**Kick-off: VTOL fixed-wing survey drone**

Our surveying customers map quarries, river works and forest blocks that have no landing strip. They need an electric fixed-wing survey drone that takes off and lands vertically, and covers a large site in one flight. Plan for 150 a year.

**Targets**
- It carries up to 0.8 kg of payload. The usual load is our 330 g mapping camera, looking straight down: 56 × 58 mm and 44 mm high from its flange, with a lens 40 mm across reaching 38 mm below. Four M3 screws hold it, at 40 × 67 mm. It needs 5 V, 4 W.
- It cruises for 2.7 hours on a charge, at an average draw of 180 W. Customers keep their six-cell lithium chargers (21.6 V nominal).
- It weighs no more than 10 kg at take-off, so that one person can lift it.
- It spans no more than 2.8 m, to stand on a farm track.
- It travels in an estate car. Every packed piece fits 1.15 × 0.8 × 0.4 m, with propellers left on.
- One person rigs it and changes the battery in the field, without tools.
- A touchdown at 0.5 m/s on grass or gravel does no damage.
- It flies in dry weather, with its skin anywhere between -10 and 50 °C.

**Money and means**
Material and labour should stay below €6,500 per aircraft, with the camera bought separately. Tooling for the whole product may cost €25,000. We are a small-batch plastics and light-metal shop. We have no laminating room, and nobody to spend days on hand finishing.

Please come back with a layout, the loads behind it, and a plain list of what is met, what is missed and what needs a test.

---

**Hover needs fourteen times the thrust of cruise**

I budget 8.0 kg with the 330 g camera, so 8.5 kg with full payload, or 83 N. I take cruise at 18 m/s. If 60% of the 180 W becomes thrust power, that is 108 W / 18 m/s = 6 N. Hover lasts a minute or two and cruise lasts hours, so each deserves its own propellers.

The load cases are a lift rotor at full throttle (38 N, estimated), a 3 g gust on the wing, and the 0.5 m/s touchdown. I estimate the last at 410 N a foot, about 10 g.

**Four lift rotors and a pusher on two booms**

Tilting the front rotors would save a motor. But a lift propeller of 137 mm pitch must turn at 18 / 0.137 = 131 rev/s before it pulls at all in cruise, and a coarser one wastes hover power. I fix four 406 mm lift propellers and add a 254 mm pusher of 203 mm pitch, which reaches that point at 89 rev/s.

A tail on a central fuselage would run through the pusher's disc. Two booms, 600 mm apart, carry rotors and tail past it. An inverted V-tail joins them.

At 21 N a rotor, a thrust coefficient of 0.077 gives 90 rev/s, and a power coefficient of 0.025 gives 0.44 N m. The direct-drive outrunners are rated at 0.5 N m and peak at 0.9, so no reducer is needed. Near the end of the pack, at 19.8 V, I estimate 33 N a rotor, 1.6 times the weight. The pusher needs about 150 W at 110 rev/s, or 0.22 N m of its rated 0.4.

**A 2.5 m span in a 1.15 m boot**

A 1.8 m span would pack easily. At 198 Pa dynamic pressure and a span efficiency of 0.8, though, induced drag rises from 2.2 to 4.3 N. That costs about 60 W more from the pack, a third of the allowance. I keep 2.5 m.

Splitting the wing on the centreline leaves halves of 1.25 m, too long. I split it 357 mm out on each side. The outer wing, with its projecting tubes, is then 1,043 mm long.

Two 12 mm carbon tubes slide 150 mm into sleeves that cross the whole centre wing. An outer wing carries about a third of the lift: 28 N × 3 × 0.40 m = 34 N m. Over the spar's 103 mm³ that is 330 MPa if the front tube takes it all, which a static test must confirm. A sprung 3 mm bolt enters the front tube at mid-height, where bending stress is least. An eight-pole plug mates in the same move.

**The tail swings under**

Rigged, the aircraft is 1,190 mm long, or 1,337 mm with the front propellers parked lengthwise. Booms that unplug would leave a loose tail with two joints to line up. I hinge both booms behind the wing, so that the tail swings down and forward by 180°. The packed body measures about 935 × 714 × 330 mm.

The 4 mm hinge pins sit 19 mm below the boom axis, so rotor lift closes the joint: 38 N × 119 / 27 = 167 N on two M3 set screws, which also take up play. A sprung hook on top holds the tail's weight and down load. At 10 g each half of the tail pulls with about 13 N m, or 430 N over 30.5 mm.

Leads bent through half a turn would tire. Blade contacts in the joint faces feed motor, servo and light, and part as the tail drops.

Base and arm are milled from 6061, since they need bores, eyes and slots in line. So are the motor mounts. The carriers inside the wing are turned from 25 × 2.5 mm tube. Booms are bought 20 × 18 mm carbon tube, bonded with a 0.15 mm glue line and cross-pinned.

**Skins without a laminating room**

Carbon laminate would be lighter, but we can't lay it up. Injection tools for parts this large would exceed the tooling budget. I form ASA sheet in female tools and rout it: 1.4 mm walls on the body, 1.3 on the nose, 1.1 on the wings and 0.8 on the tail. Shells part on flat planes, and the pod's sides lean by 2° to release. Ten tools make all the skins, because one serves all four tail faces.

ASA grows by about 0.095 mm per metre and kelvin, and carbon hardly at all. Over 357 mm and 30 K that is 1.0 mm, so the wing joint has a 1.2 mm gap. Only the innermost ribs are bonded to the tubes; the others slide.

Most ribs and formers are laser-cut plywood. Blocks and leading-edge strips are printed, which needs no tooling at 150 a year. Control surfaces and nose latches are printed in PETG.

**The battery sets the balance**

Cruise takes 180 W × 2.7 h = 486 Wh. Thirty 21700 cells, six in series and five in parallel, give 21.6 V × 25 Ah = 540 Wh and weigh 2.3 kg. The centre of gravity belongs near the rotors' midpoint, 62 mm behind the root leading edge. That pushes pack and camera well forward. I estimate 65 mm with the light camera and 50 mm with full payload.

The nose comes off at three latches, and the pack slides in on to a blind-mate plug. Five controllers limited to 45 A draw 225 A at most, against the pack's 250 A peak. Its 150 A time-lag fuse carries that only briefly, so the fuse's curve has to be checked against the longest full-throttle climb. The controllers sit on an aluminium deck in a 40 mm fan's airflow. Phase leads run inside wing and booms. The compass sits in the left wing, about 200 mm from the nearest motor lead.

**Surfaces and legs**

At 25 m/s and a hinge-moment coefficient of 0.3, an aileron needs about 0.07 N m and a ruddervator 0.06. Arm and horn are both 13 mm, so the servo sees the same torque, against 0.2 rated.

Both legs and the bar between them are one 6 mm plate of 7075, so the belly doesn't take the spreading moment. I estimate yield at 700 N a foot. In 6061 it would come near 385 N, below the 410 N touchdown.

**Building and servicing**

The lower shell takes formers, floor, legs, deck and pusher. The sleeves, threaded with ribs and boom carriers, drop in as one frame. Harness and avionics follow, then the upper shell closes. Booms, tail, battery, nose, hatch, wings and propellers come last. The power board lifts out through the hatch, and each servo through its own cover.

**Check against the brief**

- Payload 0.8 kg: the camera's mounting and 5 V supply are met, with M3 threads at 40 × 67 mm and about 9 W drawn in all from a 15 W rail; lift, balance and the view through the 36 mm window are to be tested.
- 2.7 h at 180 W: missed. After 2.7 hours' cruise, 54 Wh remain, about three minutes' hover, with no reserve. The autopilot is therefore set to have the aircraft home before a landing reserve of 108 Wh is touched. That leaves 540 - 54 - 108 = 378 Wh for cruise, or 2.1 hours, and the draw of 180 W is still to be tested. Six more cells, for 0.46 kg, must make up the rest. They lengthen the pack by about 21 mm, and the camera stands only 6 mm ahead of it, so bay, balance, loads and draw have to be worked out again.
- Six-cell chargers: the voltage matches, 21.6 V nominal, but a charging lead for the pack's blind-mate socket isn't in the model yet and must be added.
- Mass: met on the budget, 8.5 kg with full payload, or about 9 kg with the six extra cells, of the 10 kg allowed.
- Span: met, 2.5 m against 2.8 m.
- Packing: met with the lift propellers turned lengthwise. The longest piece is 1,043 mm, the widest 714 mm and the tallest about 330 mm; the limits are 1,150, 800 and 400 mm.
- Tool-free rigging and battery change by one person: no step needs a tool; handling the tail alone is to be tested.
- Touchdown at 0.5 m/s: 410 N a foot lies below the legs' estimated 700 N, but a landing on one foot, and the blow on the tail caps as the aircraft tips back, are still to be worked out and then tested.
- -10 to 50 °C: growth is allowed for at the wing's joint and tubes, but the wing's skins are bonded to a plywood web ahead of each aileron, and the tail's skins are bonded to its carbon spar, so the stress in these bonds is to be worked out and a heat soak is to be tested.
- €6,500 and €25,000: not costed; parts, labour hours and tool prices have to be added up before release. Formed skins, laser-cut frames, shared tools and printed blocks serve them.

Some weak spots stay open. On the ground the aircraft leans back on its tail caps, and an open pusher disc would reach 26 mm into the soil. Its blades therefore fold aft when it stops, and it runs only in flight. Anyone who held the tail up for a run on the ground would stand beside the blades, so the autopilot is set to block the pusher until the aircraft hovers. Lift blades pass 10 mm over the front booms and 7 mm over their clamps. The pusher's tips come within 13 mm of the lift blades while opening. How far the blades flex in gusts and at touchdown has to be worked out; if that uses up these gaps, the lift motors must stand higher. The folded tail has no latch. If the hands that carry it slipped, it would swing down with its motors, so two hook-and-loop straps, 16 mm wide and 200 mm long, come with the aircraft. One goes round each front boom's socket and the rear boom beneath, in the 19 mm between the wing's fairing and the tail's socket. Both must come off before flight, as the lift blades could catch them, so they aren't drawn. The controllers have no separate fuses, because a blown one would drop the aircraft. Only the pack's fuse guards their 4 mm² leads, so I still have to work out whether it blows before a shorted lead burns.

The model that follows still has the smaller pack. I won't release it until the larger one is in.

design.py (build123d, millimetres) builds the pieces and their assembly, and ends with product, the parts list, where each made piece names the folder of its shop programs. Its other words: bodies: what moves as one, the first standing still; joins: how the copies of a body hold; joints: a tree, each at 0 in the pose drawn; stops: copies that meet at the end of a range; loops: pins that close a linkage; springs: their two ends; cables: drawn only; order: each copy with the way it comes from, and how far; show: about six seconds of the product at work; yearly: how many are made in a year; spec: the ratings, loads, sizes and flows of such a product; drives: what moves each axis; tools: tool points with their payload; balances: it walks, flies, swims or balances. Part 1 of 4:

FILE: design.py
"""Twin-boom VTOL survey drone with a folding tail. Datum: the leading edge at the root rib, at the height of the booms; x forward."""
from functools import cache
from math import acos, asin, atan2, cos, degrees, hypot, pi, radians, sin, tan

from build123d import *


CUT, COMMON = Mode.SUBTRACT, Mode.INTERSECT
SIDES = (-1, 1)  # right, left
DATUM_Z = 206  # booms above the feet
BOND, SLIP = 0.15, 0.2  # glue line; play of a rib that slides on its tube

BODY_WALL, NOSE_WALL, WING_WALL, TAIL_WALL = 1.4, 1.3, 1.1, 0.8
RIM, SKIRT = 0.09, 4  # half the glue line between two shells; how far a loft runs past its parting
PARTING, NOSE_PARTING = -8, -30
BODY_END, SEAM_X, SEAM_GAP, NOSE_END, ROOT_Y = -280, 75, 0.6, 321, 357
# x, half width, top, bottom
POD = [(-292, 22.5, -2, -48), (-255, 28.5, 12, -53), (-215, 37, 28, -61), (-170, 48, 42, -75), (-120, 58, 51, -90),
       (-68, 64, 55, -102), (-16, 66, 55.5, -107), (36, 66, 53, -108), (88, 64.5, 48, -105)]
NOSE = [(68, 64.5, 50, -106.5), (110, 63, 46, -104.5), (152, 60, 40, -101), (194, 55, 31.5, -95), (232, 48.5, 21.5, -87), (264, 41, 10.5, -77.5),
        (289, 32, -0.5, -66.5), (306, 23, -10, -55.5), (317, 14, -17.5, -45), (324, 5.5, -24.5, -35.5)]
POD_FULLNESS, NOSE_FULLNESS = {1: 2.0, -1: 2.5}, {1: 2.6, -1: 2.15}  # upper and lower half: 2 is an ellipse
# Aerofoils: heights as shares of the greatest, at these shares of the chord. The wing's underside is drawn flat, for a plane parting
CHORD = [0, 0.008, 0.03, 0.07, 0.13, 0.21, 0.31, 0.43, 0.56, 0.69, 0.81, 0.92, 1]
WING_FOIL = {1: [0, 0.17, 0.36, 0.56, 0.75, 0.91, 1, 0.96, 0.8, 0.57, 0.36, 0.16, 0],
             -1: [0, 0.36, 0.66, 0.88, 1, 0.95, 0.83, 0.685, 0.53, 0.37, 0.23, 0.096, 0]}
TAIL_FOIL = [0, 0.2, 0.39, 0.59, 0.78, 0.93, 1, 0.95, 0.78, 0.56, 0.345, 0.145, 0]
EDGE = 0.8  # half the trailing edge's thickness
# y, leading edge, trailing edge, height above and depth below the parting
CENTRE_WING = [(18, 70, -294, 43, 42), (44, 65, -264, 36, 29), (70, 55, -245, 30.5, 16), (97, 43, -236, 27.5, 8.5), (127, 33, -232, 26, 6),
               (162, 24, -230, 25, 5), (203, 16, -230, 24.5, 4.5), (252, 9, -230, 24, 4.5), (307, 4, -230, 23.5, 4.5), (368, -1, -230, 23.5, 4.5)]
WING_GAP = 1.2  # the centre wing's skin grows by 1 mm a side in 30 K
OUTER_ROOT, OUTER_TIP = (ROOT_Y + WING_GAP, 0, -230, 23.5, 4.5), (1222, -8, -188, 20.5, 4.1)  # one nose section from root to tip
STRIP_DEPTH, STRIP_COUNT, CENTRE_STRIP = 10, 5, (74, 266)  # strips behind the leading edges, which both skins lap
HALF_SPAN = 1250
# Boom fairing: x, half width at the parting, height and radius of the upper ridge, depth and radius of the lower
FAIRING = [(-257, 14.5, 21.5, 13.5, 6, 17), (-225, 18.5, 22.5, 14, 6, 20), (-183, 29, 24, 15, 6, 24), (-134, 41, 25.5, 18, 6.2, 28),
           (-84, 46, 26.5, 21, 6.5, 30), (-39, 36, 25.5, 18, 6.8, 28), (-2, 20, 22.5, 14, 6.5, 20), (28, 14, 21, 13, 6, 16)]
FAIRING_FRONT, FAIRING_REAR = 22, -251
HATCH_FRONT, HATCH_L, HATCH_Z, HATCH_TILT, HATCH_GAP, HATCH_FRAME = 38, 274, 36, 5.5, 0.5, 3
HATCH_SCREWS, HATCH_SCREW_RISE = (-16, -127, -262), 6  # from the hatch's front edge; above its rim
HATCH_WINDOW = [(-8, 30), (-26, 30), (-60, 42), (-108, 42), (-118, 38.5), (-136, 38.5), (-146, 41), (-190, 36), (-236, 25), (-254, 12), (-266, 12)]  # half of it

# Spars and booms
SPARS, SLEEVE_D, SLEEVE_BORE, SPAR_D, SPAR_BORE, JOINER_DEPTH = (-40, -134), 15, 12.1, 12, 9.5, 150
BOOM_Y, BOOM_D, BOOM_BORE = 300, 20, 18
CARRIER_D, CARRIER_FRONT, CARRIER_REAR, CARRIER_PORTS, PORT = 22, 45, -277, (-18, -166), (24, 9)
BARREL_D, BARREL, BARREL_TAPER = 25, (-182, -3), 3  # the carrier's thick middle, round its sleeve holes and ports
FRONT_BOOM, REAR_BOOM = (-3, 270), (-333, -738)
CLOCK_PIN, PIN_HOLE, FRONT_PIN_X, TAIL_PIN_X, SADDLE_PIN_X, MOUNT_PIN_L = 3, 3.02, 34, -690, -19.5, 6  # pins that clock all that sits on a boom
RIB_T, POD_RIB_Y, MID_RIB_Y, LEAD_X = 3, 70, 180, (-16, -155)
LOCK_Y, LOCK_KNOB, LOCK_TRAVEL, LOCK_FRONT, LOCK_BACK, LOCK_END = 274, -25, 5, -11, -29, -42  # from the front spar
PLUG_X, PLUG_Z, PLUG_W, PLUG_H = -168, -4.2, 16, 5

# Drives
FRONT_ROTOR_X, REAR_ROTOR_X, PUSHER_Z = 312, -436, -27
LIFT_MOTOR, PUSHER_MOTOR = (46, 22), (42, 28)  # diameter, height
MOTOR_CIRCLE = 25  # an outrunner's standard 25 x 25 foot: four M3 on this circle
MOTOR_SQUARE, CLAMP_SQUARE = MOTOR_CIRCLE / hypot(1, 1), 25
MOTOR_BASE, HUB_H, NUT_H = 5, 7, 7
# Lift, at Ct 0.077 and Cp 0.025, 470 rpm/V, 70 milliohm a drive and 20 for the pack: 38 N a rotor at 21.6 V and 33 N at 19.8 V, against 20 N in hover
LIFT_PROP, PUSHER_PROP = (406, 137, 34), (254, 203, 24)  # diameter, pitch, blade width; the discs clear each other by 25
YOKE_R, YOKE_W, BLADE_ROOT, BLADE_FOLD = 20, 18, 8, 85  # the pusher's folding blades
CLAMP_L, CLAMP_W, CLAMP_GAP, CLAMP_TOP, CLAMP_R, CLAMP_SEAT, CLAMP_SPOT = 42, 32, 0.4, 13, 10, 6, 6.5
SADDLE_TOP, SADDLE_SEAT, MOUNT_PLATE, MOUNT_BOSS, SHAFT_HOLE = 15, 12, 4, 35, 12
SADDLE_BOLTS = [(x * MOTOR_CIRCLE / 2, y * MOTOR_CIRCLE / 2) for x, y in ((1, 0), (-1, 0), (0, 1), (0, -1))]
FRONT_CLAMP_X = FRONT_BOOM[1] - CLAMP_L / 2
MOUNT_REACH = FRONT_ROTOR_X - FRONT_CLAMP_X

# Fold, measured from the joint's face on the boom's axis
FOLD_X, FOLD_Z, FOLD_PIN, EYE_R, KNUCKLE = -317, -19, 4, 5, 12
BASE_D, BASE_L, BASE_SOCKET, ARM_D, ARM_L, ARM_SOCKET, LEAD_BORE = 27, 66, 26, 25, 48, 32, 12
TONGUE_W, FORK_GAP, STOP_PAD = 12, 12.2, 6
CONTACT, CONTACT_Z, CONTACT_DEPTH = (16, 14, 4.5), -0.5, 12  # pocket in each joint face for a contact block: width, height, corner
BASE_PIN_X, ARM_PIN_X = BASE_L - BASE_SOCKET / 2, ARM_SOCKET / 2 - ARM_L
RIDGE_W, RIDGE_TOP, BASE_RIDGE, SLOT_W, SLOT_FLOOR, BASE_SLOT, ARM_SLOT = 14, 15, 34, 5.3, 8, 37.5, 15
HOOK_X, HOOK_Z, HOOK_T, CATCH_X, HOOK_PIN = 12, 11.5, 5, -6, 3
BOLT_SPRING, HOOK_SPRING = (5, 0.5, 8, 19), (4.4, 0.5, 4, 8)  # outside, wire, active coils, free length
FACE_GAP, STOP_SCREWS, STOP_DEPTH = 0.5, [(-7.5, 8), (7.5, 8)], 9  # two set screws take up the hook's play
HOOK_TAIL, HOOK_UNDER, HOOK_SPRING_X, SPRING_SEAT = 22, 2, 9, 1  # from the hook's pivot
HOOK_LIFT = degrees(atan2(HOOK_UNDER, HOOK_TAIL) + asin((HOOK_Z - SLOT_FLOOR) / hypot(HOOK_TAIL, HOOK_UNDER)))

# Tail; spans are measured along a panel from the boom's axis
TAIL_ANGLE, TAIL_LE, TAIL_TE, TAIL_HALF, APEX_R = 34, -677, -820, 6.3, 25
TAIL_ROOT, TAIL_TOP, SPIGOT, APEX_SPIGOT = 35, 290, 7, 20
TAIL_SPAR_X, TAIL_SPAR_D, TAIL_HINGE_X = -706, 8, -774
SOCKET_D, SOCKET_FRONT, SOCKET_REAR, TAIL_END = 23.5, -675, -797, -822
LIGHT_X, LIGHT_SPAN, LIGHT_SIZE, LIGHT_SEAT = -770, 24, (34, 12, 3.5), 2.5
RIVET_X = -520

# Control surfaces and their linkage
AILERON_X, AILERON_Z, AILERON_Y, AILERON_FLOOR = -160, -4.3, (730, 1070), -5
WING_RIBS = (OUTER_ROOT[0], 517, AILERON_Y[0] - RIB_T, AILERON_Y[1], 900)
SURFACE_NOSE, COVE, HINGE_PIN, END_GAP = 2.5, 3, 2, 1
ROD_L, ARM_R, HORN_T, EYE_W, LINK_BUSH, SERVO_ARM = 45, 13, 2, 2.8, 3, 9
SERVO_CASE, SERVO_LUGS = (-17.5, 6, 8, -20, 6.5), (-20, 8.5)  # x from, x to, thickness, bottom, top; lug holes
COVER_X, COVER_Y, COVER_HOLE, COVER_LAP = -121, 724, (38, 38), 4
TAIL_COVER_X, TAIL_COVER_HOLE = -735, (39, 42)
RIB_SLOT, COMPASS, COMPASS_Y = (-72, 1, 36, 10), (20, 24, 5), 498  # x, z, length and height of the ribs' slot, through which the compass slides in

# Inside the pod
BULKHEAD_T, BULKHEAD_X, MID_FORMER_X, REAR_FORMER_X, FIREWALL_X, SEAT_L = 4, 70.5, -52, -200, BODY_END - 0.2, 10
# Battery and camera stand so far forward that the centre of gravity lies between the rotors, ahead of the wing's neutral point
BATTERY, BATTERY_X, FLOOR_Z, FLOOR_T, FLOOR_END, BATTERY_FORMER_X = (215, 76, 82), -25, -77, 3, 120, -14  # thirty 21700 cells lie across the pack, in four staggered rows
BATTERY_HEAD, GATE_ROOM = (32, 66), 4  # length and height of the pack's rear end, with socket, fuse, switch and board; room over the pack for its strap
STRAP_X, STRAP_W, STRAP_T, STRAP_NOTCH = 100, 20, 1.2, 8
BATTERY_PLUG, PLUG_NOSE, PLUG_SCREW_Y, BATTERY_PLUG_Z = (19, 30, 13), (10, 26, 9), 19.5, -20  # body, and the nose that enters the battery
PLUG_FORMER_X, SWITCH_LEAD = BATTERY_X - 5 - RIB_T, (47, -45)  # the screws' heads stay over 3 clear of the pack
DECK_Z, DECK_T, DECK_TAB, ESC_X, ESC, ESC_PITCH = -50, 1.5, 30, -155, (50, 9, 24), 13.5
FAN, FAN_T, FAN_BORE, FAN_HOLES, FAN_Z = 40, 10, 38, 32, -26.5  # a standard 40 x 10 fan
FAN_HOLE, FAN_SCREW = 3.2, 3.9  # its holes pass M3, so that a larger screw cuts its thread in them
BOARD_X, BOARD, BOARD_R, BOARD_HOLES, STANDOFF_H = -79, (78, 76, 2.4), 3, (48, 67), 6
BATTERY_PADS, PAD_HOLE, ESC_SOCKET_X, SOCKET_PITCH, RAIL_PLUGS, FAN_PLUG_X = (13, 6.5), 5.8, -27, 11.5, (-10, 31), 11  # on the power board
FAN_PLUG_PITCH = 2  # JST PH
TRAY_Z, TRAY_T, LUG_Y, LUG_REACH = 11, 2, 27, 14
LEG_TOP, LEG_FOOT, LEG_T = (56, 30, -106), (22, 94, -DATUM_Z), 6
LEG_LEAN = degrees(atan2(LEG_TOP[0] - LEG_FOOT[0], LEG_TOP[2] - LEG_FOOT[2]))
LEG_DROP = hypot(LEG_TOP[0] - LEG_FOOT[0], LEG_TOP[2] - LEG_FOOT[2]) - LEG_T / 2 * tan(radians(LEG_LEAN))
LEG_SPLAY = (LEG_FOOT[1] - LEG_TOP[1]) / LEG_DROP
LEG_BAR, LEG_W, CORD_Z, LEG_SCREWS = (2, 22), 18, 8, [(-12, 15), (12, 15)]  # the bar that joins the legs inside the belly, and its screws
INLETS, OUTLET_X, OUTLET = [(-82, -14), (-82, 14)], -251, (32, 24)  # a hex key reaches the pusher's screws through the outlet
SWITCH_AT, SWITCH_HOLE = (20, -55), 8  # on the left side
WHIP_X, GNSS_X, PITOT_TIP = -248, 165, 368
PITOT_SHANK, NIPPLE_D, NIPPLE_L, NIPPLE_Y, STATIC_HOLE = 22, 2, 5, 1.8, 20  # the pitot tube's two hose nipples, and how far its static hole lies ahead of the shells
BUSH_D, BUSH_NOSE, BUSH_TIP, BUSH_R, BUSH_SPIGOT, BUSH_BORE = 18, 4, 8, 10, (10, 8), 6.1
PUSHER_LEAD_Z = PUSHER_Z + PUSHER_MOTOR[0] / 2 + 0.5  # at the rim of the motor's foot, where its lead leaves
CAMERA_X, CAMERA_H, CAMERA_HOLES, CAMERA_FLANGE, PAYLOAD_Z, WINDOW_D = 224, 44, (40, 67), 3, -44, 36
GNSS_D, GNSS_DEPTH, PILOT_HOLE = 20, 11, 1.7
NOSE_DOWELS, NOSE_PLUG_Z, STRAP_SCREW_X, STRAP_SCREW_DZ = [(-50, -40), (50, -40), (0, 36)], 23, 122, 9
SIDE_LATCH_Z, SIDE_LATCH, TOP_LATCH = -75, (62, 48, 17), (66, 38, 20)  # middle, length, width
LATCH_BARB, BARB_HOLE, BARB_DEPTH = 14.5, 5, 1.8
LATCH_T, LATCH_SCREW_X, LATCH_BLOCK = 2.2, 81, (9, 6)  # each latch is screwed to a block, so wide and deep, in the nose frame


# ---------------------------------------------------------------- features
def block(x0, x1, y0, y1, z0, z1, mode=Mode.ADD):
    """A box between two corners."""
    add(Solid.make_box(abs(x1 - x0), abs(y1 - y0), abs(z1 - z0), Plane((min(x0, x1), min(y0, y1), min(z0, z1)))), mode=mode)


def rod(start, end, d, mode=Mode.ADD):
    """A round boss or, with CUT, a hole from one point to another."""
    way = Vector(end) - Vector(start)
    add(Solid.make_cylinder(d / 2, way.length, Plane(start, z_dir=way)), mode=mode)


def lead_in(mouth, inward, d, size=0.4):
    """The chamfer at a bore's mouth."""
    add(Solid.make_cone(d / 2 + size, d / 2, size, Plane(mouth, z_dir=inward)), mode=CUT)


def square(a, b=None):
    """Four places round the origin, a by b apart."""
    return [(i * a / 2, j * (b or a) / 2) for i in SIDES for j in SIDES]


def mirrored(piece, plane=Plane.XZ):
    with BuildPart() as other:
        add(piece.mirror(plane))
    return other.part


def pierce(solid, start, way):
    """Where a ray first meets a solid, and the outward normal there."""
    point, normal = min(solid.find_intersection_points(Axis(start, way)), key=lambda hit: (hit[0] - Vector(start)).length)
    return point, normal if normal.dot(Vector(way)) < 0 else -normal


# ---------------------------------------------------------------- lofted skins
def inset(grid, wall):
    """Sections (x, y, height) moved in by a wall's thickness, each within its own plane."""
    grid = [[Vector(p) for p in row] for row in grid]
    across = Vector(1, 0, 0) if abs(grid[0][0].X - grid[0][-1].X) < 1e-6 else Vector(0, 1, 0)
    rows = []
    for i, row in enumerate(grid):
        before, after = grid[max(i - 1, 0)], grid[min(i + 1, len(grid) - 1)]
        normals = [(row[min(j + 1, len(row) - 1)] - row[max(j - 1, 0)]).cross(after[j] - before[j]).normalized() for j in range(len(row))]
        inward = -1 if normals[len(row) // 2].Z > 0 else 1
        flat = [n - across * n.dot(across) for n in normals]
        rows.append([p + n * (inward * wall / n.dot(n)) for p, n in zip(row, flat)])
    return rows


def smooth(rows, steps=3):
    """More rows between the given ones, on a Catmull-Rom curve: a loft through few sections ripples."""
    def beyond(a, b, c):
        return [3 * p - 3 * q + r for p, q, r in zip(a, b, c)]
    padded = [beyond(*rows[:3]), *rows, beyond(*rows[:-4:-1])]
    return [[b + t * (c - a + t * (2 * a - 5 * b + 4 * c - d + t * (3 * (b - c) + d - a))) / 2 for a, b, c, d in zip(*padded[k:k + 4])]
            for k in range(len(rows) - 1) for t in (i / steps for i in range(steps))] + [rows[-1]]


def curve(points):
    return Edge.make_spline([Vector(p) for p in points], parameters=list(range(len(points))))


def half_body(grid, wall, side, level):
    """The solid under a grid of sections, above (side 1) or below (-1) the parting at z = level."""
    wires = []
    for row in inset(grid, wall):
        points = [Vector(p.X, p.Y, level + side * p.Z) for p in row]
        feet = [Vector(p.X, p.Y, level - side * (SKIRT + wall)) for p in (points[-1], points[0])]
        wires.append(Wire([curve(points), *Wire.make_polygon([points[-1], *feet, points[0]], close=False).edges()]))
    return Solid.make_loft(wires)


def oval(x, half, height, fullness):
    """Half a superellipse across x, whose sides lean in by 2 degrees of draft."""
    points = []
    for k in range(17):
        c, s = cos(k * pi / 16), sin(k * pi / 16)
        r = (abs(c) ** fullness + s ** fullness) ** (-1 / fullness)
        points.append((x, (half - height * r * s * tan(radians(2))) * r * c, height * r * s))
    return points


def foil(y, front, rear, height, shares):
    return [(front + (rear - front) * c, y, height * s + EDGE * c) for c, s in zip(CHORD, shares)]


def ridge(x, half, height, r):
    """A round crest with straight skirts, across the boom."""
    skirt = atan2(half, r - height) - acos(r / hypot(half, r - height))
    length = r * skirt + (half - r * sin(skirt)) / cos(skirt)
    flank = []
    for run in (length * k / 8 for k in range(9)):
        a = min(run / r, skirt)
        flank.append((r * sin(a) + (run - r * a) * cos(a), height - r + r * cos(a) - (run - r * a) * sin(a)))
    return [(x, BOOM_Y + y, z) for y, z in [(-y, z) for y, z in flank[:0:-1]] + flank]


@cache
def pod(side, wall=0):
    rows = [oval(x, half, top - PARTING if side > 0 else PARTING - bottom, POD_FULLNESS[side]) for x, half, top, bottom in smooth(POD)]
    return half_body(rows, wall, side, PARTING)


@cache
def nose(side, wall=0):
    rows = [oval(x, half, top - NOSE_PARTING if side > 0 else NOSE_PARTING - bottom, NOSE_FULLNESS[side]) for x, half, top, bottom in smooth(NOSE)]
    return half_body(rows, wall, side, NOSE_PARTING)


def wing_loft(rows, side, wall):
    return half_body([foil(y, front, rear, up if side > 0 else down, WING_FOIL[side]) for y, front, rear, up, down in rows], wall, side, PARTING)


@cache
def centre_wing(side, wall=0):
    return wing_loft(smooth(CENTRE_WING), side, wall)


@cache
def fairing(side, wall=0):
    return half_body([ridge(x, half, *(crests[:2] if side > 0 else crests[2:])) for x, half, *crests in smooth(FAIRING)], wall, side, PARTING)


def outer_row(y):
    share = (y - OUTER_ROOT[0]) / (OUTER_TIP[0] - OUTER_ROOT[0])
    return tuple(a + (b - a) * share for a, b in zip(OUTER_ROOT, OUTER_TIP))


@cache
def outer_wing(side, wall=0):
    return wing_loft([outer_row(OUTER_ROOT[0] - 10 - wall), outer_row(OUTER_TIP[0] + 10 + wall)], side, wall)


def body_lofts(side, wall=0):
    """Pod, both halves of the centre wing and both boom fairings."""
    left = [centre_wing(side, wall), fairing(side, wall)]
    return [pod(side, wall), *left, *(loft.mirror(Plane.XZ) for loft in left)]


@cache
def tail_loft(wall=0):
    return half_body([foil(y, TAIL_LE, TAIL_TE, TAIL_HALF, TAIL_FOIL) for y in (-10 - wall, TAIL_TOP - TAIL_ROOT + 10 + wall)], wall, 1, 0)


def tail_section(wall=0, rear=TAIL_TE):
    """The tail's aerofoil at y = 0, less a wall, ahead of x = rear."""
    upper = inset([foil(y, TAIL_LE, TAIL_TE, TAIL_HALF, TAIL_FOIL) for y in (0, 1)], wall)[0]
    upper = [p for p in upper[1:] if p.Z > 0.3]
    points = upper[::-1] + [Vector(TAIL_LE - wall, 0, 0)] + [Vector(p.X, 0, -p.Z) for p in upper]
    face = Face(Wire([curve(points), Edge.make_line(points[-1], points[0])]))
    return face if rear == TAIL_TE else face.split(Plane.YZ.offset(rear)).faces()[0]


def inside(loft, wall, plane, level=PARTING):
    """The outline within both shells on a plane across them, in that plane's coordinates, less the glue line."""
    halves = []
    for side in SIDES:
        cut = loft(side, wall + BOND).intersect(Face.make_rect(2000, 2000, plane))
        halves += Compound(cut.faces()).split(Plane.XY.offset(level), Keep.TOP if side > 0 else Keep.BOTTOM).faces()
    flat = [plane.to_local_coords(f) for f in halves]
    flat = [f if f.normal_at().Z > 0 else -f for f in flat]
    return max(flat[0].fuse(*flat[1:]).clean().faces(), key=lambda f: f.area)


def across_x(x):
    return Plane.YZ.offset(x)


def across_y(y):
    """Seen from the right: x forward, z up; the plane's normal points to -y."""
    return Plane.XZ.offset(-y)


# ---------------------------------------------------------------- centre body
HATCH_PLANE = Plane(Location((HATCH_FRONT, 0, HATCH_Z), (0, -HATCH_TILT, 0)))


@cache
def hatch_body(wall=0):
    return HATCH_PLANE.to_local_coords(pod(1, wall))


@cache
def hatch_opening(side_gap=HATCH_GAP, end_gap=HATCH_GAP, tilt=HATCH_TILT):
    """The hatch's outline, a gap further out, as seen from above; with tilt 0, in its own plane. Its ends are arches that lean aft."""
    section = hatch_body().intersect(Face.make_rect(HATCH_L, 200, Plane((-HATCH_L / 2, 0, 0)))).faces()[0]
    rim = sorted((section.edges().sort_by(Axis.Y)[-1] @ (k / 24) for k in range(25)), key=lambda p: p.X)
    left = [Vector(p.X * cos(radians(tilt)) + end_gap * (1 + 2 * p.X / HATCH_L), p.Y + side_gap) for p in rim]
    right = [Vector(p.X, -p.Y) for p in left]
    crowns = [pierce(hatch_body(), (x, 0, 100), (0, 0, -1))[0].Z for x in (-HATCH_L, 0)]
    ends = [Edge.make_three_point_arc(left[k], (left[k].X - high * sin(radians(HATCH_TILT)), 0), right[k]) for k, high in zip((0, -1), crowns)]
    return Face(Wire([Edge.make_spline(left), ends[1], Edge.make_spline(right), ends[0]]))


@cache
def hatch_screws():
    """Each screw's seat on the hatch, with z along the screw, in the hatch's coordinates."""
    seats = [pierce(hatch_body(), (x, s * 100, HATCH_SCREW_RISE), (0, -s, 0)) for x in HATCH_SCREWS for s in SIDES]
    return [Plane(point, z_dir=normal).location for point, normal in seats]


@cache
def latch_seat(side):
    """A nose latch's place on the body (side 0: on top), z out of the skin."""
    x = (SIDE_LATCH if side else TOP_LATCH)[0]
    point, normal = pierce(pod(-1), (x, side * 100, SIDE_LATCH_Z), (0, -side, 0)) if side else pierce(pod(1), (x, 0, 100), (0, 0, -1))
    return Plane(point, x_dir=Vector(1, 0, 0) - normal * normal.X, z_dir=normal)


def barb_hole(side):
    """Mouth and direction of the hole that a latch's barb drops into."""
    seat = latch_seat(side)
    return seat.origin - seat.x_dir * LATCH_BARB + seat.z_dir, -seat.z_dir


@cache
def latch_screw(side):
    """Where a latch's screw meets the nose, z along the screw."""
    seat = latch_seat(side)
    above = seat.origin + seat.x_dir * ((LATCH_SCREW_X - seat.origin.X) / seat.x_dir.X) + seat.z_dir * 10
    return Plane(pierce(nose(-1 if side else 1), above, -seat.z_dir)[0], x_dir=seat.x_dir, z_dir=seat.z_dir)


def latch_face(side):
    """The seat of that screw's head on the latch."""
    return latch_screw(side).offset(LATCH_T - latch_seat(side).to_local_coords(latch_screw(side).origin).Z)


def latch_insert(side):
    return latch_screw(side).offset(-NOSE_WALL - 2 * BOND)


@cache
def switch_seat():
    """The safety switch's place on the body, z out of the skin."""
    point, normal = pierce(pod(-1), (SWITCH_AT[0], 100, SWITCH_AT[1]), (0, -1, 0))
    return Plane(point, z_dir=normal)


def body_holes(side):
    """Mouth, direction and diameter of each drilled hole."""
    barbs = [(*barb_hole(latch), BARB_HOLE) for latch in ([0] if side > 0 else SIDES)]
    return barbs + [(switch_seat().offset(1).origin, -switch_seat().z_dir, SWITCH_HOLE)] * (side < 0)


def body_openings(side):
    """What the router cuts from above, in plan."""
    with BuildSketch() as plan:
        if side > 0:
            add(hatch_opening().moved(Location((HATCH_FRONT, 0))))
            with Locations(*[(SPARS[0] + LOCK_KNOB - LOCK_TRAVEL / 2, s * LOCK_Y) for s in SIDES]):
                SlotCenterToCenter(LOCK_TRAVEL + 4, 9)
            with Locations((WHIP_X, 0)):
                Circle(3.25)
        else:
            with Locations((LEG_TOP[0] + 1.5, 0)):
                RectangleRounded(11.5, 2 * LEG_TOP[1] + 14, 2.1)
            with Locations(*INLETS):
                SlotOverall(30, 10)
            with Locations((OUTLET_X, 0)):
                RectangleRounded(*OUTLET, 6)
    return plan.sketch


def body_shell(side):
    with BuildPart() as shell:
        add(body_lofts(side))
        block(BODY_END, SEAM_X, -ROOT_Y, ROOT_Y, PARTING + side * RIM, side * 200, COMMON)
        for s in SIDES:
            block(FAIRING_FRONT, FAIRING_FRONT + 20, s * BOOM_Y - 25, s * BOOM_Y + 25, -50, 50, CUT)
            block(FAIRING_REAR, FAIRING_REAR - 20, s * BOOM_Y - 25, s * BOOM_Y + 25, -50, 50, CUT)
        for room in body_lofts(side, BODY_WALL):
            add(room, mode=CUT)
        extrude(body_openings(side), 150, dir=(0, 0, 1), both=True, mode=CUT)
        for mouth, way, d in body_holes(side):
            rod(mouth, mouth + way * 5, d, CUT)
    return shell.part


def make_upper_shell():
    return body_shell(1)


def make_lower_shell():
    return body_shell(-1)


def make_hatch():
    with BuildPart() as hatch:
        add(hatch_body())
        block(-HATCH_L, 0, -100, 100, RIM, 100, COMMON)
        add(hatch_body(BODY_WALL), mode=CUT)
        for seat in hatch_screws():
            rod((seat * Pos(0, 0, 2)).position, (seat * Pos(0, 0, -3)).position, 2.6, CUT)
    return hatch.part


def nose_openings(side):
    with BuildSketch() as plan:
        with Locations((GNSS_X if side > 0 else CAMERA_X, 0)):
            Circle(GNSS_D / 2 + 0.1 if side > 0 else WINDOW_D / 2)
    return plan.sketch


@cache
def strap_screw(side, half):
    """Where a side screw meets the upper (half 1) or lower nose shell."""
    return pierce(nose(half), (STRAP_SCREW_X, side * 100, NOSE_PARTING + half * STRAP_SCREW_DZ), (0, -side, 0))[0]


def nose_shell(side):
    with BuildPart() as shell:
        add(nose(side))
        block(SEAM_X + SEAM_GAP, NOSE_END, -100, 100, NOSE_PARTING + side * RIM, side * 200, COMMON)
        add(nose(side, NOSE_WALL), mode=CUT)
        extrude(nose_openings(side), 150, dir=(0, 0, 1), both=True, mode=CUT)
        for s in SIDES:
            rod(strap_screw(s, side) + Vector(0, s * 2), strap_screw(s, side) - Vector(0, s * 4), 2.6, CUT)
        for latch in [0] if side > 0 else SIDES:
            rod(latch_screw(latch).offset(2).origin, latch_screw(latch).offset(-4).origin, 3.4, CUT)
    return shell.part


def make_upper_nose():
    return nose_shell(1)


def make_lower_nose():
    return nose_shell(-1)


def wing_openings(side):
    with BuildSketch() as plan:
        with Locations((AILERON_X + COVE, sum(AILERON_Y) / 2)):
            RectangleRounded(80, AILERON_Y[1] - AILERON_Y[0], 1.6, align=(Align.MAX, Align.CENTER))
        if side < 0:
            with Locations((COVER_X, COVER_Y)):
                RectangleRounded(*COVER_HOLE, 4)
    return plan.sketch


@cache
def wing_skin(side):
    with BuildPart() as skin:
        add(outer_wing(side))
        block(-300, 50, OUTER_ROOT[0], OUTER_TIP[0], PARTING + side * RIM, side * 100, COMMON)
        add(outer_wing(side, WING_WALL), mode=CUT)
        extrude(wing_openings(side), 50, dir=(0, 0, 1), both=True, mode=CUT)
    return skin.part


def make_left_upper_skin():
    return wing_skin(1)


def make_left_lower_skin():
    return wing_skin(-1)


def make_right_upper_skin():
    return mirrored(wing_skin(1))


def make_right_lower_skin():
    return mirrored(wing_skin(-1))


def make_tail_skin():
    with BuildPart() as skin:
        add(tail_loft())
        block(TAIL_HINGE_X + COVE, TAIL_LE + 5, RIM, TAIL_TOP - TAIL_ROOT - RIM, RIM, 20, COMMON)
        add(tail_loft(TAIL_WALL), mode=CUT)
    return skin.part


def tail_opening():
    """The servo comes out through the inner skin."""
    with BuildSketch() as plan:
        with Locations((TAIL_COVER_X, -12)):
            RectangleRounded(TAIL_COVER_HOLE[0], TAIL_COVER_HOLE[1] + 12, 4, align=(Align.CENTER, Align.MIN))
    return plan.sketch


def make_left_inner_skin():
    with BuildPart() as skin:
        add(make_tail_skin())
        extrude(tail_opening(), 20, dir=(0, 0, 1), mode=CUT)
    return skin.part


def make_right_inner_skin():
    return mirrored(make_left_inner_skin())


def make_tail_servo_cover():
    half = TAIL_COVER_HOLE[0] / 2 + COVER_LAP
    with BuildPart() as cover:
        block(TAIL_COVER_X - half, TAIL_COVER_X + half, 0, TAIL_COVER_HOLE[1] + COVER_LAP, 0, 20)
        add(tail_loft(-BOND - 0.9), mode=COMMON)
        add(tail_loft(-BOND), mode=CUT)
    return cover.part


# ---------------------------------------------------------------- frames in the body, all but the root rib
def make_root_rib():
    """Lies in x and z of the aircraft."""
    with BuildPart() as rib:
        with BuildSketch():
            add(inside(centre_wing, BODY_WALL, across_y(ROOT_Y - RIB_T / 2)))
            with Locations((-196, 0)):
                Rectangle(60, 40, align=(Align.MAX, Align.CENTER), mode=CUT)
            with Locations(*[(x, 0) for x in SPARS]):
                Circle((SLEEVE_D + SLIP) / 2, mode=CUT)
            with Locations((PLUG_X, PLUG_Z)):
                Rectangle(PLUG_W + 0.2, PLUG_H + 0.2, mode=CUT)
        extrude(amount=RIB_T)
    return rib.part


def centre_rib(y, front_lead, window, play):
    """Hangs the shells on the sleeves. front_lead: x and z of its hole."""
    with BuildPart() as rib:
        with BuildSketch():
            add(inside(centre_wing, BODY_WALL - 0.1, across_y(y + RIB_T)))  # the skins' slope makes its glue line
            with Locations((-196, 0)):
                Rectangle(60, 40, align=(Align.MAX, Align.CENTER), mode=CUT)
            with Locations(*[(x, 0) for x in SPARS]):
                Circle((SLEEVE_D + play) / 2, mode=CUT)
            if CENTRE_STRIP[0] < y < CENTRE_STRIP[1]:
                with Locations((strip_back(y + RIB_T) - BOND, 0)):
                    Rectangle(30, 40, align=(Align.MIN, Align.CENTER), mode=CUT)
            with Locations(front_lead):
                Circle(5, mode=CUT)
            with Locations((LEAD_X[1], -2.5)):
                SlotOverall(19, 8, mode=CUT)
            with Locations((sum(SPARS) / 2, 2)):
                SlotOverall(60, window, mode=CUT)
        extrude(amount=RIB_T)
    return rib.part


def make_pod_rib():
    return centre_rib(POD_RIB_Y, (LEAD_X[0] - 3, -3), 16, 0.1)


def make_centre_rib():
    return centre_rib(MID_RIB_Y, (LEAD_X[0], 0), 13, SLIP)


def strip_line():
    """The centre strip's back in plan, parallel to the leading edge."""
    return Edge.make_spline([Vector(front - STRIP_DEPTH, y) for y, front, *_ in CENTRE_WING[2:-1]])


def strip_back(y):
    return strip_line().intersect(Plane.XZ.offset(-y)).vertices()[0].X


@cache
def make_left_centre_strip():
    """Lies behind the seam of the centre wing's leading edge, locates both shells and gives each a lap."""
    spans = [CENTRE_STRIP[0] + (CENTRE_STRIP[1] - CENTRE_STRIP[0]) * k / 8 for k in range(9)]
    with BuildSketch(Plane.XY.offset(PARTING)) as plan:
        with BuildLine():
            back = Spline(*[(strip_back(y), y) for y in spans])
            front = Spline(*[(strip_back(y) + STRIP_DEPTH - 3, y) for y in spans])
            Line(back @ 0, front @ 0)
            Line(back @ 1, front @ 1)
        make_face()
    halves = [Solid.extrude(plan.sketch.face(), (0, 0, side * 40)).intersect(centre_wing(side, BODY_WALL + (BOND if side < 0 else BOND / 3))).solids() for side in SIDES]
    with BuildPart() as strip:
        for half in halves:
            add(half)
        block(-50, strip_back(spans[0]) + STRIP_DEPTH / 2, 0, ROOT_Y, PARTING - 3, PARTING + 7.5, COMMON)  # no feather edges
    return strip.part


def make_right_centre_strip():
    return mirrored(make_left_centre_strip())


def battery_gate(passing):
    """The opening that battery and floor pass, in y and z. passing: it also slides over floor and strap."""
    sill, lintel = FLOOR_Z - (0.7 if passing else 0.1), FLOOR_Z + FLOOR_T + BATTERY[2] + GATE_ROOM
    with BuildSketch() as gate:
        with Locations((0, sill)):
            RectangleRounded(BATTERY[1] + 4, lintel - sill, 2, align=(Align.CENTER, Align.MIN))
            if passing:
                RectangleRounded(BATTERY[1] - STRAP_NOTCH, 4, 1.5)
    return gate.sketch


def seam_frame(outline, dowel_hole, passing, openings):
    """The frame on either side of the nose seam; lies in y and z."""
    with BuildPart() as frame:
        with BuildSketch():
            add(outline)
            add(battery_gate(passing), mode=CUT)
            add(openings, mode=CUT)
            with Locations(*NOSE_DOWELS):
                Circle(dowel_hole / 2, mode=CUT)
            with Locations((0, NOSE_PLUG_Z)):
                Rectangle(PLUG_W + 0.2, PLUG_H + 0.2, mode=CUT)
        extrude(amount=BULKHEAD_T)
    return frame.part


def make_bulkhead():
    """A driver reaches the leg screws through its two low holes."""
    with BuildSketch() as holes:
        for screw_seat in leg_screws():
            mouth = screw_seat.origin + screw_seat.z_dir * ((BULKHEAD_X + BULKHEAD_T / 2 - screw_seat.origin.X) / screw_seat.z_dir.X)
            with Locations((mouth.Y, mouth.Z)):
                Circle(4.25)
    return seam_frame(inside(pod, BODY_WALL, across_x(BULKHEAD_X + BULKHEAD_T)), 4.4, False, holes.sketch)


def latch_notch(side, width, play=0):
    """The room of a latch block in y and z, square to the skin."""
    seat = latch_insert(side)
    with BuildSketch() as notch:
        with Locations(Location((seat.origin.Y, seat.origin.Z), -degrees(atan2(seat.z_dir.Y, seat.z_dir.Z)))):
            Rectangle(width + 2 * play, 2 * (LATCH_BLOCK[1] + play))
    return notch.sketch


def make_nose_frame():
    notches = [latch_notch(side, LATCH_BLOCK[0], BOND) for side in (-1, 0, 1)]
    return seam_frame(inside(nose, NOSE_WALL, across_x(SEAM_X + SEAM_GAP + BULKHEAD_T), NOSE_PARTING), 4.1, True, notches)


def make_mid_former():
    """Carries the deck's front end."""
    with BuildPart() as former:
        with BuildSketch():
            add(inside(pod, BODY_WALL, across_x(MID_FORMER_X)))
            with Locations((0, DECK_Z)):
                Rectangle(200, 200, align=(Align.CENTER, Align.MIN), mode=CUT)
            with Locations((0, DECK_Z - 23)):
                RectangleRounded(72, 30, 10, mode=CUT)
        extrude(amount=RIB_T)
    return former.part


def make_plug_former():
    """Carries the battery's plug and the rear end of its floor."""
    with BuildPart() as former:
        with BuildSketch():
            add(inside(pod, BODY_WALL, across_x(PLUG_FORMER_X)))
            with Locations((0, BATTERY_PLUG_Z + 10)):
                Rectangle(200, 200, align=(Align.CENTER, Align.MIN), mode=CUT)
                with Locations(*[(s * 70, 0) for s in SIDES]):
                    RectangleRounded(60, 24, 6, mode=CUT)  # the front motors' leads pass
            with Locations((0, BATTERY_PLUG_Z)):
                Rectangle(BATTERY_PLUG[1] + 0.4, BATTERY_PLUG[2] + 0.4, mode=CUT)
                with Locations(*[(s * PLUG_SCREW_Y, 0) for s in SIDES]):
                    Circle(1.7, mode=CUT)
            with Locations((0, -53)):
                RectangleRounded(64, 26, 8, mode=CUT)
            with Locations(SWITCH_LEAD):
                Circle(3, mode=CUT)
            with Locations((0, FLOOR_Z + FLOOR_T / 2)):
                Rectangle(40.3, FLOOR_T + 0.2, mode=CUT)
        extrude(amount=RIB_T)
    return former.part


def make_battery_former():
    """Carries the floor; its two ears hold the battery's rear end down, and its posts hold it sideways."""
    top = FLOOR_Z + FLOOR_T + BATTERY_HEAD[1] + 0.6
    with BuildPart() as former:
        with BuildSketch():
            add(inside(pod, BODY_WALL, across_x(BATTERY_FORMER_X)))
            with Locations((0, top - 5)):
                Rectangle(200, 200, align=(Align.CENTER, Align.MIN), mode=CUT)
                RectangleRounded(BATTERY[1] + 18, 24, 4)
                Rectangle(40, 30, mode=CUT)
            with Locations((0, FLOOR_Z - 0.1)):
                Rectangle(BATTERY[1] + 1.2, top - FLOOR_Z + 0.1, align=(Align.CENTER, Align.MIN), mode=CUT)
            with Locations((0, FLOOR_Z - 14)):
                SlotOverall(40, 10, mode=CUT)
            with Locations(SWITCH_LEAD):
                Circle(3, mode=CUT)
        extrude(amount=RIB_T)
    return former.part


def make_rear_former():
    """Carries the deck's rear end and the fan, and parts the electronics from the tail cone."""
    with BuildPart() as former:
        with BuildSketch():
            add(inside(pod, BODY_WALL, across_x(REAR_FORMER_X)))
            with Locations((0, 8)):
                Rectangle(200, 200, align=(Align.CENTER, Align.MIN), mode=CUT)
                RectangleRounded(22, 25, 3, mode=CUT)  # the pusher's and the whip's leads pass
            with Locations((0, FAN_Z)):
                Circle(FAN_BORE / 2, mode=CUT)
                with Locations(*square(FAN_HOLES)):
                    Circle((FAN_SCREW + 0.3) / 2, mode=CUT)
            with Locations((0, DECK_Z - 0.1)):
                Rectangle(DECK_TAB + 0.3, 2.2, align=(Align.CENTER, Align.MIN), mode=CUT)  # the deck's tab lies on its sill
        extrude(amount=RIB_T)
    return former.part


def make_firewall():
    with BuildPart() as wall:
        with BuildSketch():
            add(inside(pod, BODY_WALL - BOND / 2, across_x(BODY_END)))
            with Locations((0, PUSHER_Z)):
                Circle(6, mode=CUT)
                with Locations(*square(MOTOR_SQUARE)):
                    Circle(1.7, mode=CUT)
            with Locations((0, PUSHER_LEAD_Z)):
                Circle(3.25, mode=CUT)
        extrude(amount=RIB_T)
    return wall.part


def make_firewall_seat():
    """Laps the seam of the tail cone, and passes the pusher's thrust from the firewall into both shells."""
    rear = FIREWALL_X + RIB_T + BOND
    halves = [Solid.make_box(SEAT_L, 80, 60, Plane((rear, -40, PARTING - 60 * (side < 0)))).intersect(pod(side, BODY_WALL + BOND)).solids() for side in SIDES]
    with BuildPart() as seat:
        for half in halves:
            add(half)
        rim = across_x(rear + SEAT_L - 1.5) * inside(pod, BODY_WALL, across_x(rear + SEAT_L - 1.5))
        extrude(rim, SEAT_L, dir=(1, 0, 0), both=True, mode=COMMON)  # no feather edge
        rod((rear, 0, PUSHER_Z), (rear + SEAT_L, 0, PUSHER_Z), 37, CUT)
        rod((rear, 0, PUSHER_LEAD_Z), (rear + SEAT_L, 0, PUSHER_LEAD_Z), 8, CUT)
    return seat.part


def make_battery_floor():
    with BuildPart() as floor:
        with BuildSketch():
            with Locations((BATTERY_X, 0)):
                RectangleRounded(FLOOR_END - BATTERY_X, BATTERY[1], 4, align=(Align.MIN, Align.CENTER))
                Rectangle(2 * (BATTERY_X - PLUG_FORMER_X), 40)
            with Locations((12, 0)):
                RectangleRounded(36, 44, 8, mode=CUT)
            with Locations(*[(STRAP_X, s * BATTERY[1] / 2) for s in SIDES]):
                RectangleRounded(STRAP_W + 3, 2 * STRAP_NOTCH, 1, mode=CUT)
        extrude(amount=FLOOR_T)
    return floor.part


def make_deck():
    """Heat spreader under the controllers and the power board."""
    with BuildPart() as deck:
        with BuildSketch() as plan:
            rear, front = REAR_FORMER_X + RIB_T + BOND, MID_FORMER_X + RIB_T
            left = [(rear, 24), (ESC_X - ESC[0] / 2, 33), (-125, 40), (front, 40)]
            Polygon(*[(x, -y) for x, y in left], *left[::-1], align=None)
            fillet(plan.vertices(), 2)
            with Locations((rear, 0)):
                Rectangle(2 * (rear - REAR_FORMER_X), DECK_TAB)
            with Locations((BOARD_X, 0)):
                RectangleRounded(40, 50, 8, mode=CUT)
                with Locations(*square(*BOARD_HOLES)):
                    Circle(2.1, mode=CUT)  # self-clinching M3 standoffs
        extrude(amount=DECK_T)
    return deck.part


def lug_places():
    """Each lug hangs on a sleeve and reaches away from the other, which leaves the power board free: (x of the sleeve, y, turn, x of its screw)."""
    return [(x, s * LUG_Y, turn, x + LUG_REACH * (1 if turn == 0 else -1)) for x, turn in zip(SPARS, (0, 180)) for s in SIDES]


def make_tray_lug():
    with BuildPart() as lug:
        rod((0, -4.5, 0), (0, 4.5, 0), 20)
        block(0, LUG_REACH + 4.5, -4.5, 4.5, 0, TRAY_Z)
        rod((0, -5, 0), (0, 5, 0), SLEEVE_D + 0.3, CUT)
        for s in SIDES:
            lead_in((0, s * 4.5, 0), (0, -s, 0), SLEEVE_D + 0.3)
        rod((LUG_REACH, 0, TRAY_Z), (LUG_REACH, 0, TRAY_Z - 6.5), 4, CUT)  # M3 heat-set insert
    return lug.part


def make_avionics_tray():
    with BuildPart() as tray:
        with BuildSketch():
            with Locations((-64, 0)):
                RectangleRounded(180, 64, 4)
            with Locations(*[(screw, y) for _, y, _, screw in lug_places()]):
                Circle(1.7, mode=CUT)
            with Locations(*[(x, y) for x in (-88, -8) for y in (-12, 0, 12)]):
                SlotOverall(50, 5, mode=CUT)
        extrude(amount=TRAY_T)
    return tray.part


def hatch_window():
    """Wide enough for the power board to come out, and for a straight driver over each of its screws."""
    with BuildSketch() as window:
        Polygon(*HATCH_WINDOW, *[(x, -y) for x, y in HATCH_WINDOW[::-1]], align=None)
        fillet(window.vertices(), 6)
    return window.sketch


def make_hatch_frame():
    with BuildPart() as frame:
        with BuildSketch():
            outline = hatch_opening(HATCH_GAP - BOND, 0, 0)
            add(outline)
            with Locations(*outline.vertices()):
                Rectangle(3, 3, rotation=45, mode=CUT)  # clears the routed corners
            add(hatch_window(), mode=CUT)
        extrude(amount=HATCH_FRAME)
    return frame.part


@cache
def make_left_hatch_rail():
    """Lies on the hatch frame, fits the hatch's inside, and has a boss under each screw."""
    with BuildPart() as rail:
        block(HATCH_SCREWS[-1], HATCH_SCREWS[0], 0, 70, 0, 2)
        extrude(hatch_window(), 2, dir=(0, 0, 1), mode=CUT)
        for seat in hatch_screws()[1::2]:
            x, y, z = seat.position
            block(x - 5, x + 5, y - 8, y + 2, 0, z + 1)
        add(hatch_body(BODY_WALL + BOND), mode=COMMON)
        rim = hatch_body(BODY_WALL + BOND).intersect(Face.make_rect(800, 200, Plane.XY.offset(1))).faces()[0]
        extrude(rim, 20, dir=(0, 0, 1), both=True, mode=COMMON)  # no feather edge
        for seat in hatch_screws()[1::2]:
            rod(seat.position, (seat * Pos(0, 0, -9)).position, PILOT_HOLE, CUT)
    return rail.part


def make_right_hatch_rail():
    return mirrored(make_left_hatch_rail())


LEG_PLANE = Plane((LEG_TOP[0], 0, LEG_TOP[2]), x_dir=(0, 1, 0), z_dir=(cos(radians(LEG_LEAN)), 0, -sin(radians(LEG_LEAN))))


def leg_edge(height, edge, play=0):
    """A point on the left leg's inner (edge -1) or outer edge, where it enters the belly."""
    return LEG_TOP[1] - height * LEG_SPLAY + edge * (LEG_W / 2 + play), height


def leg_screws():
    """Each screw's seat in the leg block, z forward."""
    return [Plane(LEG_PLANE.from_local_coords((x, y, LEG_T / 2 + 3)), z_dir=LEG_PLANE.z_dir) for x, y in LEG_SCREWS]


def make_leg():
    """Both legs and the bar that takes their spreading moment, flat: x across, y up from the belly."""
    foot = LEG_FOOT[1]
    left = [leg_edge(LEG_BAR[0], -1), (foot - 4.5, 11 - LEG_DROP), (foot - 4, -LEG_DROP), (foot + 4, -LEG_DROP), (foot + 5, 14 - LEG_DROP), leg_edge(0, 1), leg_edge(LEG_BAR[1], 1)]
    with BuildPart() as leg:
        with BuildSketch() as side:
            Polygon(*left, *[(-x, y) for x, y in left[::-1]], align=None)
            fillet(side.vertices().filter_by(lambda v: v.Y < -1 or v.Y > LEG_BAR[0] + 1), 3)
            fillet(side.vertices().filter_by(lambda v: abs(v.Y - LEG_BAR[0]) < 0.01), 8)
            with Locations(*[(s * foot, CORD_Z - LEG_DROP) for s in SIDES]):
                Circle(1.25, mode=CUT)  # the cord between the feet
            with Locations(*LEG_SCREWS):
                Circle(1.5, mode=CUT)  # M3
        extrude(amount=LEG_T)
    return leg.part


def make_leg_block():
    """Bears on the legs' bar, and carries battery floor and bulkhead directly"""
    left = [leg_edge(-10, 1, 0.25), leg_edge(LEG_BAR[1] + 0.05, 1, 0.25)]
    with BuildPart() as socket:
        block(LEG_TOP[0] - 20, BULKHEAD_X - BOND, -43, 43, -120, FLOOR_Z - BOND)
        add(pod(-1, BODY_WALL + BOND), mode=COMMON)
        with BuildSketch(LEG_PLANE):
            Polygon(*left, *[(-x, y) for x, y in left[::-1]], align=None)
        extrude(amount=LEG_T / 2 + 0.1, both=True, mode=CUT)
        for seat in leg_screws():
            rod(seat.origin, seat.offset(-LEG_T).origin, 3.4, CUT)
            rod(seat.origin, seat.offset(15).origin, 6.5, CUT)
    return socket.part


# ---------------------------------------------------------------- nose pod
def make_payload_deck():
    """Carries the camera; its rear edge stops the battery"""
    with BuildPart() as deck:
        with BuildSketch():
            rim = nose(-1, NOSE_WALL + BOND).intersect(Face.make_rect(800, 200, Plane.XY.offset(PAYLOAD_Z))).faces()[0]
            add(rim.moved(Pos(0, 0, -PAYLOAD_Z)))
            with Locations((BATTERY_X + BATTERY[0] + 0.5, 0)):
                Rectangle(94, 200, align=(Align.MIN, Align.CENTER), mode=COMMON)
            with Locations((CAMERA_X, 0)):
                Circle(22, mode=CUT)
                with Locations(*square(*CAMERA_HOLES)):
                    Circle(1.5, mode=CUT)  # M3
        extrude(amount=RIB_T)
    return deck.part


def nose_fitting(x0, x1, y0, y1, reach):
    """A block across the nose's parting that fits both shells. Called inside the piece's builder."""
    for side in SIDES:
        half = Solid.make_box(x1 - x0, y1 - y0, reach, Plane((x0, y0, NOSE_PARTING - reach * (side < 0))))
        add(half.intersect(nose(side, NOSE_WALL + BOND)).solids())


@cache
def make_left_nose_strap():
    """Bonded in the lower nose; the upper nose is screwed to it."""
    with BuildPart() as strap:
        nose_fitting(STRAP_SCREW_X - 6, STRAP_SCREW_X + 6, 53.5, 70, STRAP_SCREW_DZ + 5)
        for half in SIDES:
            rod(strap_screw(1, half), strap_screw(1, half) - Vector(0, 10), PILOT_HOLE, CUT)
    return strap.part


def make_right_nose_strap():
    return mirrored(make_left_nose_strap())


def make_nose_block():
    """Fills the tip and takes a knock on the pitot tube"""
    with BuildPart() as tip:
        nose_fitting(NOSE_END - 15, NOSE_END, -30, 30, 30)
        rod((NOSE_END + 1, 0, NOSE_PARTING), (NOSE_END - 16, 0, NOSE_PARTING), 34, COMMON)
        rod((NOSE_END, 0, NOSE_PARTING), (NOSE_END - BUSH_SPIGOT[1] - 0.5, 0, NOSE_PARTING), BUSH_SPIGOT[0] + 0.3, CUT)
        rod((NOSE_END, 0, NOSE_PARTING), (NOSE_END - 15, 0, NOSE_PARTING), 9.5, CUT)
    return tip.part

def make_antenna_collar():
    """Spreads a knock on the satellite antenna over the skin"""
    foot = pierce(nose(1), (GNSS_X, 0, 100), (0, 0, -1))[0] - Vector(0, 0, GNSS_DEPTH)
    with BuildPart() as collar:
        rod(foot, foot + Vector(0, 0, 20), 2 * GNSS_D)
        add(nose(1, NOSE_WALL + BOND), mode=COMMON)
        rod(foot, foot + Vector(0, 0, 20), GNSS_D + 0.3, CUT)
    return collar.part


def make_nose_bush():
    """Closes the tip and holds the pitot tube; z is forward from the shells' end."""
    with BuildPart() as bush:
        with BuildSketch(Plane.XZ):
            with BuildLine():
                spigot, depth = BUSH_SPIGOT[0] / 2, BUSH_SPIGOT[1]
                Polyline((BUSH_TIP / 2, BUSH_NOSE), (BUSH_BORE / 2, BUSH_NOSE), (BUSH_BORE / 2, -depth), (spigot - 0.5, -depth), (spigot, 0.5 - depth), (spigot, 0),
                         (BUSH_D / 2, 0), (BUSH_D / 2, 1))
                RadiusArc((BUSH_D / 2, 1), (BUSH_TIP / 2, BUSH_NOSE), -BUSH_R)
            make_face()
        revolve(axis=Axis.Z)
    return bush.part


def nose_latch(side, length, width):
    """A flat spring across the seam, screwed to the nose, with its barb in the body's hole. Lifted by a nail and swung aside on its screw, it stays open."""
    seat = latch_seat(side)
    lofts = (pod(-1, -BOND), nose(-1, -BOND)) if side else (pod(1, -BOND), nose(1, -BOND))
    with BuildPart() as latch:
        with BuildSketch(Plane.XY.offset(-2)):
            if side:
                Ellipse(length / 2, width / 2)
            else:
                RectangleRounded(length, width, 3)
        extrude(amount=LATCH_T + 2)
        with BuildSketch(Plane.XY.offset(LATCH_T)):
            with Locations((6 - length / 2, 0)):
                RectangleRounded(length, width - 8, 3)
                RectangleRounded(length - 2, width - 10, 2, mode=CUT)
        extrude(amount=-0.4, mode=CUT)  # the groove round the thumb pad, open aft
        pivot = seat.to_local_coords(latch_face(side).origin)
        rod(pivot, pivot - Vector(0, 0, 6), 3.4, CUT)
        for loft, keep in zip(lofts, (Keep.BOTTOM, Keep.TOP)):
            add(seat.to_local_coords(loft.split(across_x(SEAM_X), keep)), mode=CUT)
        block(-length / 2, -LATCH_BARB - BARB_HOLE / 2, -width, width, -3, 0.9, CUT)  # room for the nail
        barb = Solid.make_cylinder(BARB_HOLE / 2 - 0.2, BARB_DEPTH + 1, Plane((-LATCH_BARB, 0, -BARB_DEPTH)))
        add(barb.split(Plane((1 - LATCH_BARB, 0, -BARB_DEPTH), z_dir=(sin(radians(30)), 0, cos(radians(30))))))  # a ramp aft, a square face ahead
    return latch.part


def make_right_latch():
    return nose_latch(-1, *SIDE_LATCH[1:])


def make_left_latch():
    return mirrored(make_right_latch())


def make_top_latch():
    return nose_latch(0, *TOP_LATCH[1:])


@cache
def latch_block(side):
    """Let into the nose frame, with ears that bear on the frame's front face"""
    front = SEAM_X + SEAM_GAP + BULKHEAD_T
    with BuildPart() as anchor:
        extrude(across_x(front - BULKHEAD_T) * latch_notch(side, LATCH_BLOCK[0]), 10, dir=(1, 0, 0))
        extrude(across_x(front + BOND) * latch_notch(side, LATCH_BLOCK[0] + 5), 10 - BULKHEAD_T - BOND, dir=(1, 0, 0))
        add(nose(-1 if side else 1, NOSE_WALL + BOND), mode=COMMON)
        rod(latch_screw(side).origin, latch_insert(side).offset(-8).origin, 4, CUT)  # M3 heat-set insert
    return anchor.part


def make_right_latch_block():
    return latch_block(-1)


def make_left_latch_block():
    return latch_block(1)


def make_top_latch_block():
    return latch_block(0)


# ---------------------------------------------------------------- booms
def make_boom_carrier():
    """Tube 25 x 2.5 across both sleeves, turned down at its ends, with a socket for the front boom and ports for the leads"""
    r, socket = CARRIER_D / 2, BOOM_D / 2 + BOND
    with BuildPart() as carrier:
        with BuildSketch():
            Polygon((CARRIER_REAR, BOOM_D / 2), (FRONT_BOOM[0], BOOM_D / 2), (FRONT_BOOM[0], socket), (CARRIER_FRONT - 0.3, socket), (CARRIER_FRONT, socket + 0.3), (CARRIER_FRONT, r),
                    (BARREL[1] + BARREL_TAPER, r), (BARREL[1], BARREL_D / 2), (BARREL[0], BARREL_D / 2), (BARREL[0] - BARREL_TAPER, r), (CARRIER_REAR + 0.3, r), (CARRIER_REAR, r - 0.3),
                    align=None)
        revolve(axis=Axis.X)
        with BuildSketch(Plane.XZ):
            with Locations(*[(x, 0) for x in SPARS]):
                Circle(SLEEVE_D / 2 + 0.05)
            with Locations(*[(x, 0) for x in CARRIER_PORTS]):
                SlotOverall(*PORT)
            with Locations((FRONT_PIN_X, 0), (FOLD_X + BASE_PIN_X, 0)):
                Circle(PIN_HOLE / 2)
        extrude(amount=BARREL_D, both=True, mode=CUT)
    return carrier.part


def make_bolt_housing():
    """Round the front sleeve, with a channel for the slider and a bore for its spring"""
    with BuildPart() as housing:
        rod((0, -6.5, 0), (0, 6.5, 0), 19)
        block(LOCK_END - 3, 0, -6.5, 6.5, -6.5, 7)
        rod((0, -7, 0), (0, 7, 0), SLEEVE_D + 0.3, CUT)
        for s in SIDES:
            lead_in((0, s * 6.5, 0), (0, -s, 0), SLEEVE_D + 0.3)
        block(LOCK_BACK - LOCK_TRAVEL, LOCK_FRONT, -4.3, 4.3, -4.25, 10, CUT)
        rod((LOCK_END, 0, 0), (LOCK_BACK, 0, 0), BOLT_SPRING[0] + 0.6, CUT)
        block(LOCK_FRONT, -4, -1.8, 1.8, -1.8, 10, CUT)
    return housing.part


def make_bolt_slider():
    with BuildPart() as slider:
        block(LOCK_BACK, LOCK_FRONT, -4, 4, -4, 7)
        with BuildSketch(Plane.YZ.offset(LOCK_BACK)):
            Polygon((-4, 7), (4, 7), (4, 8), (6.5, 11), (6.5, 13.7), (-6.5, 13.7), (-6.5, 11), (-4, 8), align=None)  # its shoulders run under the skin
        extrude(amount=LOCK_FRONT - 6 - LOCK_BACK)
        with BuildSketch(Plane.XY.offset(13.7)):
            with Locations((LOCK_KNOB + 0.5, 0)):
                Circle(3.5)
        extrude(amount=3.3)
        rod((LOCK_FRONT, 0, 0), (LOCK_FRONT - 7.5, 0, 0), 3.1, CUT)
    return slider.part


def make_bolt_spring():
    return tube(BOLT_SPRING[0], BOLT_SPRING[0] - 2 * BOLT_SPRING[1], LOCK_BACK - LOCK_END)


def make_hook_spring():
    return tube(HOOK_SPRING[0], HOOK_SPRING[0] - 2 * HOOK_SPRING[1], HOOK_Z + HOOK_UNDER - SLOT_FLOOR + SPRING_SEAT)


def fold_section(d, ridged=False, lug=False):
    """Across the boom, in y and z: round, then with the hook's ridge, then with the hinge's lug as well."""
    r = d / 2
    with BuildSketch() as section:
        Circle(r)
        if ridged:
            a = atan2(RIDGE_W / 2, RIDGE_TOP) + acos(r / hypot(RIDGE_W / 2, RIDGE_TOP))
            Polygon((0, 0), (r * sin(a), r * cos(a)), (RIDGE_W / 2, RIDGE_TOP), (-RIDGE_W / 2, RIDGE_TOP), (-r * sin(a), r * cos(a)), align=None)
        if lug:
            Rectangle(d, EYE_R - FOLD_Z, align=(Align.CENTER, Align.MAX))
    return section.sketch


def contact_section(play=0):
    """A contact block's pocket, in y and z."""
    with BuildSketch() as section:
        with Locations((0, CONTACT_Z)):
            RectangleRounded(CONTACT[0] - 2 * play, CONTACT[1] - 2 * play, CONTACT[2] - play)
    return section.sketch
